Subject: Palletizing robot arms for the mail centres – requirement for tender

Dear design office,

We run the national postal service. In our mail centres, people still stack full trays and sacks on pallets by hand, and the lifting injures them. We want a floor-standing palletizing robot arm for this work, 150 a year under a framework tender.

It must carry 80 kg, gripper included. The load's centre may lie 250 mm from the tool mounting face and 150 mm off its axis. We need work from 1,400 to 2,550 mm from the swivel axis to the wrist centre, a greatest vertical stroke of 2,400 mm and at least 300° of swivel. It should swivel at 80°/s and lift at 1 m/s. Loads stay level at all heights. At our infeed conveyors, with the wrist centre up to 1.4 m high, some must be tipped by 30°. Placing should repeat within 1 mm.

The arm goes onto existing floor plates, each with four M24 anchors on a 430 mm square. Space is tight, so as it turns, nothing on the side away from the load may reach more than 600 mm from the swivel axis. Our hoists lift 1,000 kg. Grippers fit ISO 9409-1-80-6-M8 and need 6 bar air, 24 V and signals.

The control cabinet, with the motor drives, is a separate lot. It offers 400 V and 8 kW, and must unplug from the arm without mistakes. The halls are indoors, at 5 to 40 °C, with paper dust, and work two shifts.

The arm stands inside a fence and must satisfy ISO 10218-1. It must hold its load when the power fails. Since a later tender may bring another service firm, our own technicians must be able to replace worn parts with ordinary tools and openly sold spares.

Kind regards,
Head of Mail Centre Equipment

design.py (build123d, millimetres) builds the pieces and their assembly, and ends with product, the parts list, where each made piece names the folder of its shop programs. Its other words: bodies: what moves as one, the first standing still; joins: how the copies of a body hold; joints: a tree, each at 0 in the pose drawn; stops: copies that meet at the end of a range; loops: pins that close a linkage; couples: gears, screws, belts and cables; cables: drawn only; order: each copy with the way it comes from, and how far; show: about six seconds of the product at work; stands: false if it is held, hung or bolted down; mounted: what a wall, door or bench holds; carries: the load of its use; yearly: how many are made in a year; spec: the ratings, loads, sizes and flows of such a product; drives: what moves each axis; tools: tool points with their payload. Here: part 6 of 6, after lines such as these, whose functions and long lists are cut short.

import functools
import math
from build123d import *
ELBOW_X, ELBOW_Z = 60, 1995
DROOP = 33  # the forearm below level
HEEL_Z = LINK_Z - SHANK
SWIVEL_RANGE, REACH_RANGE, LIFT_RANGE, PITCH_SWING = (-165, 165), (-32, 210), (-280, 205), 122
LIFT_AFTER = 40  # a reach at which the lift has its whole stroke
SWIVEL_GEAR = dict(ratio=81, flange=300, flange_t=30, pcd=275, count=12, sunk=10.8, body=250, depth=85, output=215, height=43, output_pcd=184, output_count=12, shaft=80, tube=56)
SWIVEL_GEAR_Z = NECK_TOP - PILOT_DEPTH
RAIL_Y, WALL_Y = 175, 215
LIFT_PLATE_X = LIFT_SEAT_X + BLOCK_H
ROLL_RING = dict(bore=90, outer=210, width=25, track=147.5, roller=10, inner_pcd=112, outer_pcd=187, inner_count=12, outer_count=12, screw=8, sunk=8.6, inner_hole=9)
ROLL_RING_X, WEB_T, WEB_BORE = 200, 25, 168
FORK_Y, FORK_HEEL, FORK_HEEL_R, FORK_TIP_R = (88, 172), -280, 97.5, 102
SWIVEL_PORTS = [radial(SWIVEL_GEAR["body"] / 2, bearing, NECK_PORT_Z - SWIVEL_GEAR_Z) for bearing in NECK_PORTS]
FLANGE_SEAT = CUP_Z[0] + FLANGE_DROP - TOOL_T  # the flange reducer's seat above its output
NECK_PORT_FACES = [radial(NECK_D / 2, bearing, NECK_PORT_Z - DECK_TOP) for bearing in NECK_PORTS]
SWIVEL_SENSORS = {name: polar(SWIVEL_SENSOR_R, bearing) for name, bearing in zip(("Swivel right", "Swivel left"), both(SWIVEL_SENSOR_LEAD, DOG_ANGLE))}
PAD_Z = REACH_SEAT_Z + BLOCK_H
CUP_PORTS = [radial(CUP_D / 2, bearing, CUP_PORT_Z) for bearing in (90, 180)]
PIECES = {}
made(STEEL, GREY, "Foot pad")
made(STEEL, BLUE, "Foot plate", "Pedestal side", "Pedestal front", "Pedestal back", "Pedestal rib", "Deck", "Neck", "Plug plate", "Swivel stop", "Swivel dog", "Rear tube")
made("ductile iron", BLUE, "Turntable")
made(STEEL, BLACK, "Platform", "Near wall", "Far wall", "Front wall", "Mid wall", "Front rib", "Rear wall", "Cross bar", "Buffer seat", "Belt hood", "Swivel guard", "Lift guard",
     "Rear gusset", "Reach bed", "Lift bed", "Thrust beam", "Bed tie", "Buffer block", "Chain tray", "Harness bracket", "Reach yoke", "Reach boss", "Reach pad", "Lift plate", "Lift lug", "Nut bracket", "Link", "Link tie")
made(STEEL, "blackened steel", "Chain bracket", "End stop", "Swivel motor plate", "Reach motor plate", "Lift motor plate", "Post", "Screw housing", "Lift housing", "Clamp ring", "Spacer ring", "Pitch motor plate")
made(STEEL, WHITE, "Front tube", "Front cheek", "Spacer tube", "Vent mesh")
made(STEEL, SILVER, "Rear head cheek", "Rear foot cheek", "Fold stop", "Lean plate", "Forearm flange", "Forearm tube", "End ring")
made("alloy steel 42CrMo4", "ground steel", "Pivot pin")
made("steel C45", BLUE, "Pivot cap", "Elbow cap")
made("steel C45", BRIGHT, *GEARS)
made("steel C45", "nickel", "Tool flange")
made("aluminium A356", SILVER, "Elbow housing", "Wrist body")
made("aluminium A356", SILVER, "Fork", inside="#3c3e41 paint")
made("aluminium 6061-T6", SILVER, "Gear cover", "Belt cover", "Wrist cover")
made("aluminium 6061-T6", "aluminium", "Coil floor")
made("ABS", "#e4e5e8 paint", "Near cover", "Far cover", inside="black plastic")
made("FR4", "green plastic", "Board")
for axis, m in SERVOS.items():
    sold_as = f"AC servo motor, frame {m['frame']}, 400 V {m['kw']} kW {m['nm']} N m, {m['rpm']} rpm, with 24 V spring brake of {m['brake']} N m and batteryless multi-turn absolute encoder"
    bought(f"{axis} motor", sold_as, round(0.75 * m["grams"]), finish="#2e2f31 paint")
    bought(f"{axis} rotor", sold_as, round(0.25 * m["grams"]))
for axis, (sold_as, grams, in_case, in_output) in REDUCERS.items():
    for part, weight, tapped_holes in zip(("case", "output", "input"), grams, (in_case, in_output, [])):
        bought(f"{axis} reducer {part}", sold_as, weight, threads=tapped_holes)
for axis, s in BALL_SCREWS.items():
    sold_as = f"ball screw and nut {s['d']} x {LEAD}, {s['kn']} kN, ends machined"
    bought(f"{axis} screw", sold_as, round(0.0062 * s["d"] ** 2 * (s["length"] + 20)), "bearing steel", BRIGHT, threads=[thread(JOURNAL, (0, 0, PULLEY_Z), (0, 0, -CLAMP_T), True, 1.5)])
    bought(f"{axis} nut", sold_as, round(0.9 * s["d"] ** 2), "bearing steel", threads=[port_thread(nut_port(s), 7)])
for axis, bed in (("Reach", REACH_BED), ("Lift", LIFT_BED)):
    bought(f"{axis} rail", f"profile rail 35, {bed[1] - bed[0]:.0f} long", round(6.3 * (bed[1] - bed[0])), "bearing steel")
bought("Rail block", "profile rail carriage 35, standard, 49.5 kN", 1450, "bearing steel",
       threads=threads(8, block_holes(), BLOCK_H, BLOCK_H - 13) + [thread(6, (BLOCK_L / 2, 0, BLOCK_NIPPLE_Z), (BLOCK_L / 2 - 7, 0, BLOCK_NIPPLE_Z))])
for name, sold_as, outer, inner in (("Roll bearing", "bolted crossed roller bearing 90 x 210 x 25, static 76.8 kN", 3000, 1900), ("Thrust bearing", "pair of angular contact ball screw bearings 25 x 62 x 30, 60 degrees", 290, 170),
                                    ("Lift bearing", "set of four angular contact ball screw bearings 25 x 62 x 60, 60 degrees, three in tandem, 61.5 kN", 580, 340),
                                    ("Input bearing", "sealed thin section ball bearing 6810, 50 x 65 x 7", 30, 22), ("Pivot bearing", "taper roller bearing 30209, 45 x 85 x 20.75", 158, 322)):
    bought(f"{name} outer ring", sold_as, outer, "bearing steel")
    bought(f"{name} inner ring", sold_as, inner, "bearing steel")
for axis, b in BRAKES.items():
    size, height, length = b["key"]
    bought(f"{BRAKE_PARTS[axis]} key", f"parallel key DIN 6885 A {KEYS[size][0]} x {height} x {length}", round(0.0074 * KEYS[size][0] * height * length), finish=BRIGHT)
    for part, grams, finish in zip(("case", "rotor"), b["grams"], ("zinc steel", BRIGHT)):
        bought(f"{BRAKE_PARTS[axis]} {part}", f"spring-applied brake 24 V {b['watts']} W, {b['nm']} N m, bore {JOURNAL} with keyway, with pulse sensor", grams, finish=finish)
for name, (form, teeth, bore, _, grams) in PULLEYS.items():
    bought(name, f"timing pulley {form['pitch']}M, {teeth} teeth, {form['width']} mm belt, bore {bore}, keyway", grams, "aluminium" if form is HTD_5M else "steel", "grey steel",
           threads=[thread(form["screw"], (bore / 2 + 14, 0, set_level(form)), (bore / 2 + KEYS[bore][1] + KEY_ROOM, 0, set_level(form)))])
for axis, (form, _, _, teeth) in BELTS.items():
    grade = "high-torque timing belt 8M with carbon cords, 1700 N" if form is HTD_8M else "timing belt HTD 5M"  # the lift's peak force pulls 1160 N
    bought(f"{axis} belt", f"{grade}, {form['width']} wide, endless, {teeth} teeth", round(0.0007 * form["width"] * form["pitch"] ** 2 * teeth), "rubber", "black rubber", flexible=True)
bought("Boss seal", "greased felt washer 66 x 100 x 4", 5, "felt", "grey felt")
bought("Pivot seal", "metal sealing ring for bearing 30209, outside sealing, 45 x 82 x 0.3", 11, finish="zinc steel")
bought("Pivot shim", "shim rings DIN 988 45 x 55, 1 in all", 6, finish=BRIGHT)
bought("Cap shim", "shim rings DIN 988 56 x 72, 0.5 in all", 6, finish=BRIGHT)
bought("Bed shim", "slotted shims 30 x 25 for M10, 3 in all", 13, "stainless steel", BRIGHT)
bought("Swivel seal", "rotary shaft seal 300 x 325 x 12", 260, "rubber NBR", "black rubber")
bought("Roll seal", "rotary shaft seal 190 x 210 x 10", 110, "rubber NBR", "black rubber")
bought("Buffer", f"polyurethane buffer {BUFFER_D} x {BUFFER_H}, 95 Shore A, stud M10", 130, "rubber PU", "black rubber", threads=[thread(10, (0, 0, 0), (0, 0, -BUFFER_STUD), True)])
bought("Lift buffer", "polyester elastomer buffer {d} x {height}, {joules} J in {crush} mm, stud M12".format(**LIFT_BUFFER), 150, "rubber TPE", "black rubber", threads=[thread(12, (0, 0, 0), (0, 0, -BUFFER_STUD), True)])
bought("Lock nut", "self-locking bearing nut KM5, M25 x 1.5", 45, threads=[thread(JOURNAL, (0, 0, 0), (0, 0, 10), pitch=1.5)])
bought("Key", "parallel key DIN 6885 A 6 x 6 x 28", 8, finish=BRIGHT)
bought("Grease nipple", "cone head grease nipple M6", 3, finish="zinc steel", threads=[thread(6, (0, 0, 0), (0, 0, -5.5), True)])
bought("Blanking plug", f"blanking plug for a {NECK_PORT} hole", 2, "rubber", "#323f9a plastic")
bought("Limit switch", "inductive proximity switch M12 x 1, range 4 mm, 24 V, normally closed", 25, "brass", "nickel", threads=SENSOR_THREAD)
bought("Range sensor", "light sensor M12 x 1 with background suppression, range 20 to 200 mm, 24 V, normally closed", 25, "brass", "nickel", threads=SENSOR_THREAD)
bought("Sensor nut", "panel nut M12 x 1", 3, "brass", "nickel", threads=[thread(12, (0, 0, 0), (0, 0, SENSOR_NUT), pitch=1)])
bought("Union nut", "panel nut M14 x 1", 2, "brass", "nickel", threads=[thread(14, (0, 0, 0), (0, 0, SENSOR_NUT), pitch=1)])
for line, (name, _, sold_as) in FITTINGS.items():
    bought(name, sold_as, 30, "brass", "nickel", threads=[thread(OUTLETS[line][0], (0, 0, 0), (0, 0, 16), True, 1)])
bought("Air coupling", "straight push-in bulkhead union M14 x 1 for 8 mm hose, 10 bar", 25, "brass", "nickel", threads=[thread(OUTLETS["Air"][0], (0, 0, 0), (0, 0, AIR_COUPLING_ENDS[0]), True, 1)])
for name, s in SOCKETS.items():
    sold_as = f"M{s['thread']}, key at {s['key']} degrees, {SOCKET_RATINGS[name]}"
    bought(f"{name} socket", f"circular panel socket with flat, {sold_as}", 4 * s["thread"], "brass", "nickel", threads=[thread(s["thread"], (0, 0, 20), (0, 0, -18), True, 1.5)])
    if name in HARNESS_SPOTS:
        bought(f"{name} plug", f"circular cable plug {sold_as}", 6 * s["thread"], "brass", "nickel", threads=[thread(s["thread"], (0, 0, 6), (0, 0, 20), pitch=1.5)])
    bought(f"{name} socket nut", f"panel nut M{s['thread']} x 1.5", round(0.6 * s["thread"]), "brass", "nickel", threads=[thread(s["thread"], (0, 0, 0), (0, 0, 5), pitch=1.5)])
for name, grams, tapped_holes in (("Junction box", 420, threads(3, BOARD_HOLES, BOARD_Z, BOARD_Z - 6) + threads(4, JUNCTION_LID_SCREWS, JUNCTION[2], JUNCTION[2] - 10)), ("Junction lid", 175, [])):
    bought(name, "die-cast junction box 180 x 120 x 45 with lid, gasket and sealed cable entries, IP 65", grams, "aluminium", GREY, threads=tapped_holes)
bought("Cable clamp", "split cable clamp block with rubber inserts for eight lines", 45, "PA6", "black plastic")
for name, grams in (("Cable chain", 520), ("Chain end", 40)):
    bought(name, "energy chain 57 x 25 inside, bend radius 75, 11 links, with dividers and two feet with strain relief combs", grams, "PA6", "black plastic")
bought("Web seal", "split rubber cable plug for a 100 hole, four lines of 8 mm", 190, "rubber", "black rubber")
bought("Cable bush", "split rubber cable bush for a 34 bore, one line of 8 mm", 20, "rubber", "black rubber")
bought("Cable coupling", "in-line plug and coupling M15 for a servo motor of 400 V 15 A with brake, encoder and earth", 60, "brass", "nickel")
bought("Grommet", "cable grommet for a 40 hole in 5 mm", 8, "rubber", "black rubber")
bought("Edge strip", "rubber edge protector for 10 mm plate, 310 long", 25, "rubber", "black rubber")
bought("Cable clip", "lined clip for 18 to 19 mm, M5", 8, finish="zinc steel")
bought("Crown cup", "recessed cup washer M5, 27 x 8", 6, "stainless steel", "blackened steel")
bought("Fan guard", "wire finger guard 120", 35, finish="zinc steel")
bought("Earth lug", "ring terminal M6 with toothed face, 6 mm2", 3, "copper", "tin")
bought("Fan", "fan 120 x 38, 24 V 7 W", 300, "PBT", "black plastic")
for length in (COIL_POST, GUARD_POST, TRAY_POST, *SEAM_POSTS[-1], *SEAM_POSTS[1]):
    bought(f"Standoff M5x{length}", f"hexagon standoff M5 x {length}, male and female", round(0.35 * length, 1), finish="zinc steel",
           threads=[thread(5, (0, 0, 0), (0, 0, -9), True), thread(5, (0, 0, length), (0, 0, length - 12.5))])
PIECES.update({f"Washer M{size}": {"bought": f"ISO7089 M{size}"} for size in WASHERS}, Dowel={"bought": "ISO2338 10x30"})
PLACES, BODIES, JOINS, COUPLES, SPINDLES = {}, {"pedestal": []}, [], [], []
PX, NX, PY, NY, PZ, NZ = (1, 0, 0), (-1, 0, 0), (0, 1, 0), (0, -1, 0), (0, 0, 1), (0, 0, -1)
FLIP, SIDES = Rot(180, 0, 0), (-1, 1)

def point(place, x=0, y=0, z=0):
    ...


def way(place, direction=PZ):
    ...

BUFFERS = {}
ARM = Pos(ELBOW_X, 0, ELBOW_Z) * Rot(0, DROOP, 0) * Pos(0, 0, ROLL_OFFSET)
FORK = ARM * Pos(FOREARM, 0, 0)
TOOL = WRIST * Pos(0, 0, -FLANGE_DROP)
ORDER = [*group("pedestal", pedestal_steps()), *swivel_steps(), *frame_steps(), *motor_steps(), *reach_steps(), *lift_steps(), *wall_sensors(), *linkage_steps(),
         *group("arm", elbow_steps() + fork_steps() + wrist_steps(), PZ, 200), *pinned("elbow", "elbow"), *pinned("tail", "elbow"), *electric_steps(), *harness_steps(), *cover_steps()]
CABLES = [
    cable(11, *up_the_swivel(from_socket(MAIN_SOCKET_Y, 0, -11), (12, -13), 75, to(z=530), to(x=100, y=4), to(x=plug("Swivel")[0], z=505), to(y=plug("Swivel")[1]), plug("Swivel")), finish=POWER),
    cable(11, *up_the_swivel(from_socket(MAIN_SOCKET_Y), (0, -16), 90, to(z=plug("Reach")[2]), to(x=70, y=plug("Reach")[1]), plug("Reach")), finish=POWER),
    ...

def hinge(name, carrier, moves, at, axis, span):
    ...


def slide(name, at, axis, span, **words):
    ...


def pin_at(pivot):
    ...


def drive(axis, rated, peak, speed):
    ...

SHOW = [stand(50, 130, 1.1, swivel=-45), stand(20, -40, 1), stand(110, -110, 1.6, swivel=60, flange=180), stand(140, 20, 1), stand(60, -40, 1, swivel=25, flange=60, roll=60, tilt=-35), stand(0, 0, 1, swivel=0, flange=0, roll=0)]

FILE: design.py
product = {
    "name": "Six-axis palletizing robot",
    "yearly": 150,
    "pieces": PIECES,
    "bodies": BODIES,
    "joins": JOINS,
    "joints": [hinge("swivel", "pedestal", "turret", (0, 0, SWIVEL_GEAR_Z + SWIVEL_GEAR["flange_t"] / 2), PZ, SWIVEL_RANGE),
               # Each slide's range runs from buffer to buffer. As in any pantograph the two can't both be at their ends: the controller keeps heel and shoulder under 460 apart,
               # and the rear upright from leaning back more than 8 degrees. Beyond either limit a range sensor stops the robot, and then buffers meet the link's tie or the upright's back.
               slide("reach", (ELBOW_X, -RAIL_Y, PAD_Z), PX, REACH_RANGE),
               slide("lift", (LIFT_PLATE_X, RAIL_Y, HEEL_Z), PZ, LIFT_RANGE, after={"reach": LIFT_AFTER}),
               # The four hinges of the pantograph only swing as far as the two slides move them; they are listed without a range
               hinge("link", "reach carriage", "link", pin_at("shoulder"), PY, None),
               hinge("shoulder", "link", "front upright", pin_at("shoulder"), PY, None),
               hinge("heel", "lift carriage", "rear upright", pin_at("heel"), PY, None),
               hinge("elbow", "front upright", "elbow", pin_at("elbow"), PY, None),
               hinge("roll", "elbow", "forearm", point(ARM, ROLL_RING_X + ROLL_RING["width"] / 2), way(ARM, PX), (-180, 180)),
               hinge("pitch", "forearm", "wrist", point(FORK, 0, FORK_Y[0]), PY, (DROOP - 90 - PITCH_SWING, DROOP - 90 + PITCH_SWING)),
               hinge("flange", "wrist", "flange", point(TOOL, 0, 0, FLANGE_SEAT), PZ, (-180, 180)),
               *SPINDLES],
    "loops": [{"between": ["rear upright", "link"], "at": pin_at("link"), "axis": list(PY)}, {"between": ["rear upright", "elbow"], "at": pin_at("tail"), "axis": list(PY)}],
    "couples": COUPLES,
    "stops": [*[{"joint": "reach", "at": limit, "between": ["Reach yoke-1", BUFFERS["Reach", end]]} for end, limit in zip(SIDES, REACH_RANGE)],
              {"joint": "lift", "at": LIFT_RANGE[0], "between": ["Nut bracket-1", BUFFERS["Lift", -1]]}, {"joint": "lift", "at": LIFT_RANGE[1], "between": ["Lift buffer-2", "Buffer block-2"]}],
    "drives": [drive("Swivel", 1500, 4000, 80), drive("Reach", 7100, 19000, 200), drive("Lift", 13200, 30000, 240), drive("Roll", 490, 1000, 120), drive("Pitch", 440, 880, 120), drive("Flange", 240, 500, 200)],
    "tools": [{"on": "Tool flange-1", "at": point(TOOL), "payload_kg": 80}],
    "cables": CABLES,
    "order": ORDER,
    "show": SHOW,
    "stands": False,
    "mounted": [f"Foot pad-{k + 1}" for k in range(4)],
    "carries": [{"on": ["Tool flange-1"], "newtons": 785}],
    "spec": {"grams": 700000, "volts": 400, "watts": 8000, "mates": [["Tool flange-1", "PCD 80"]]},
}
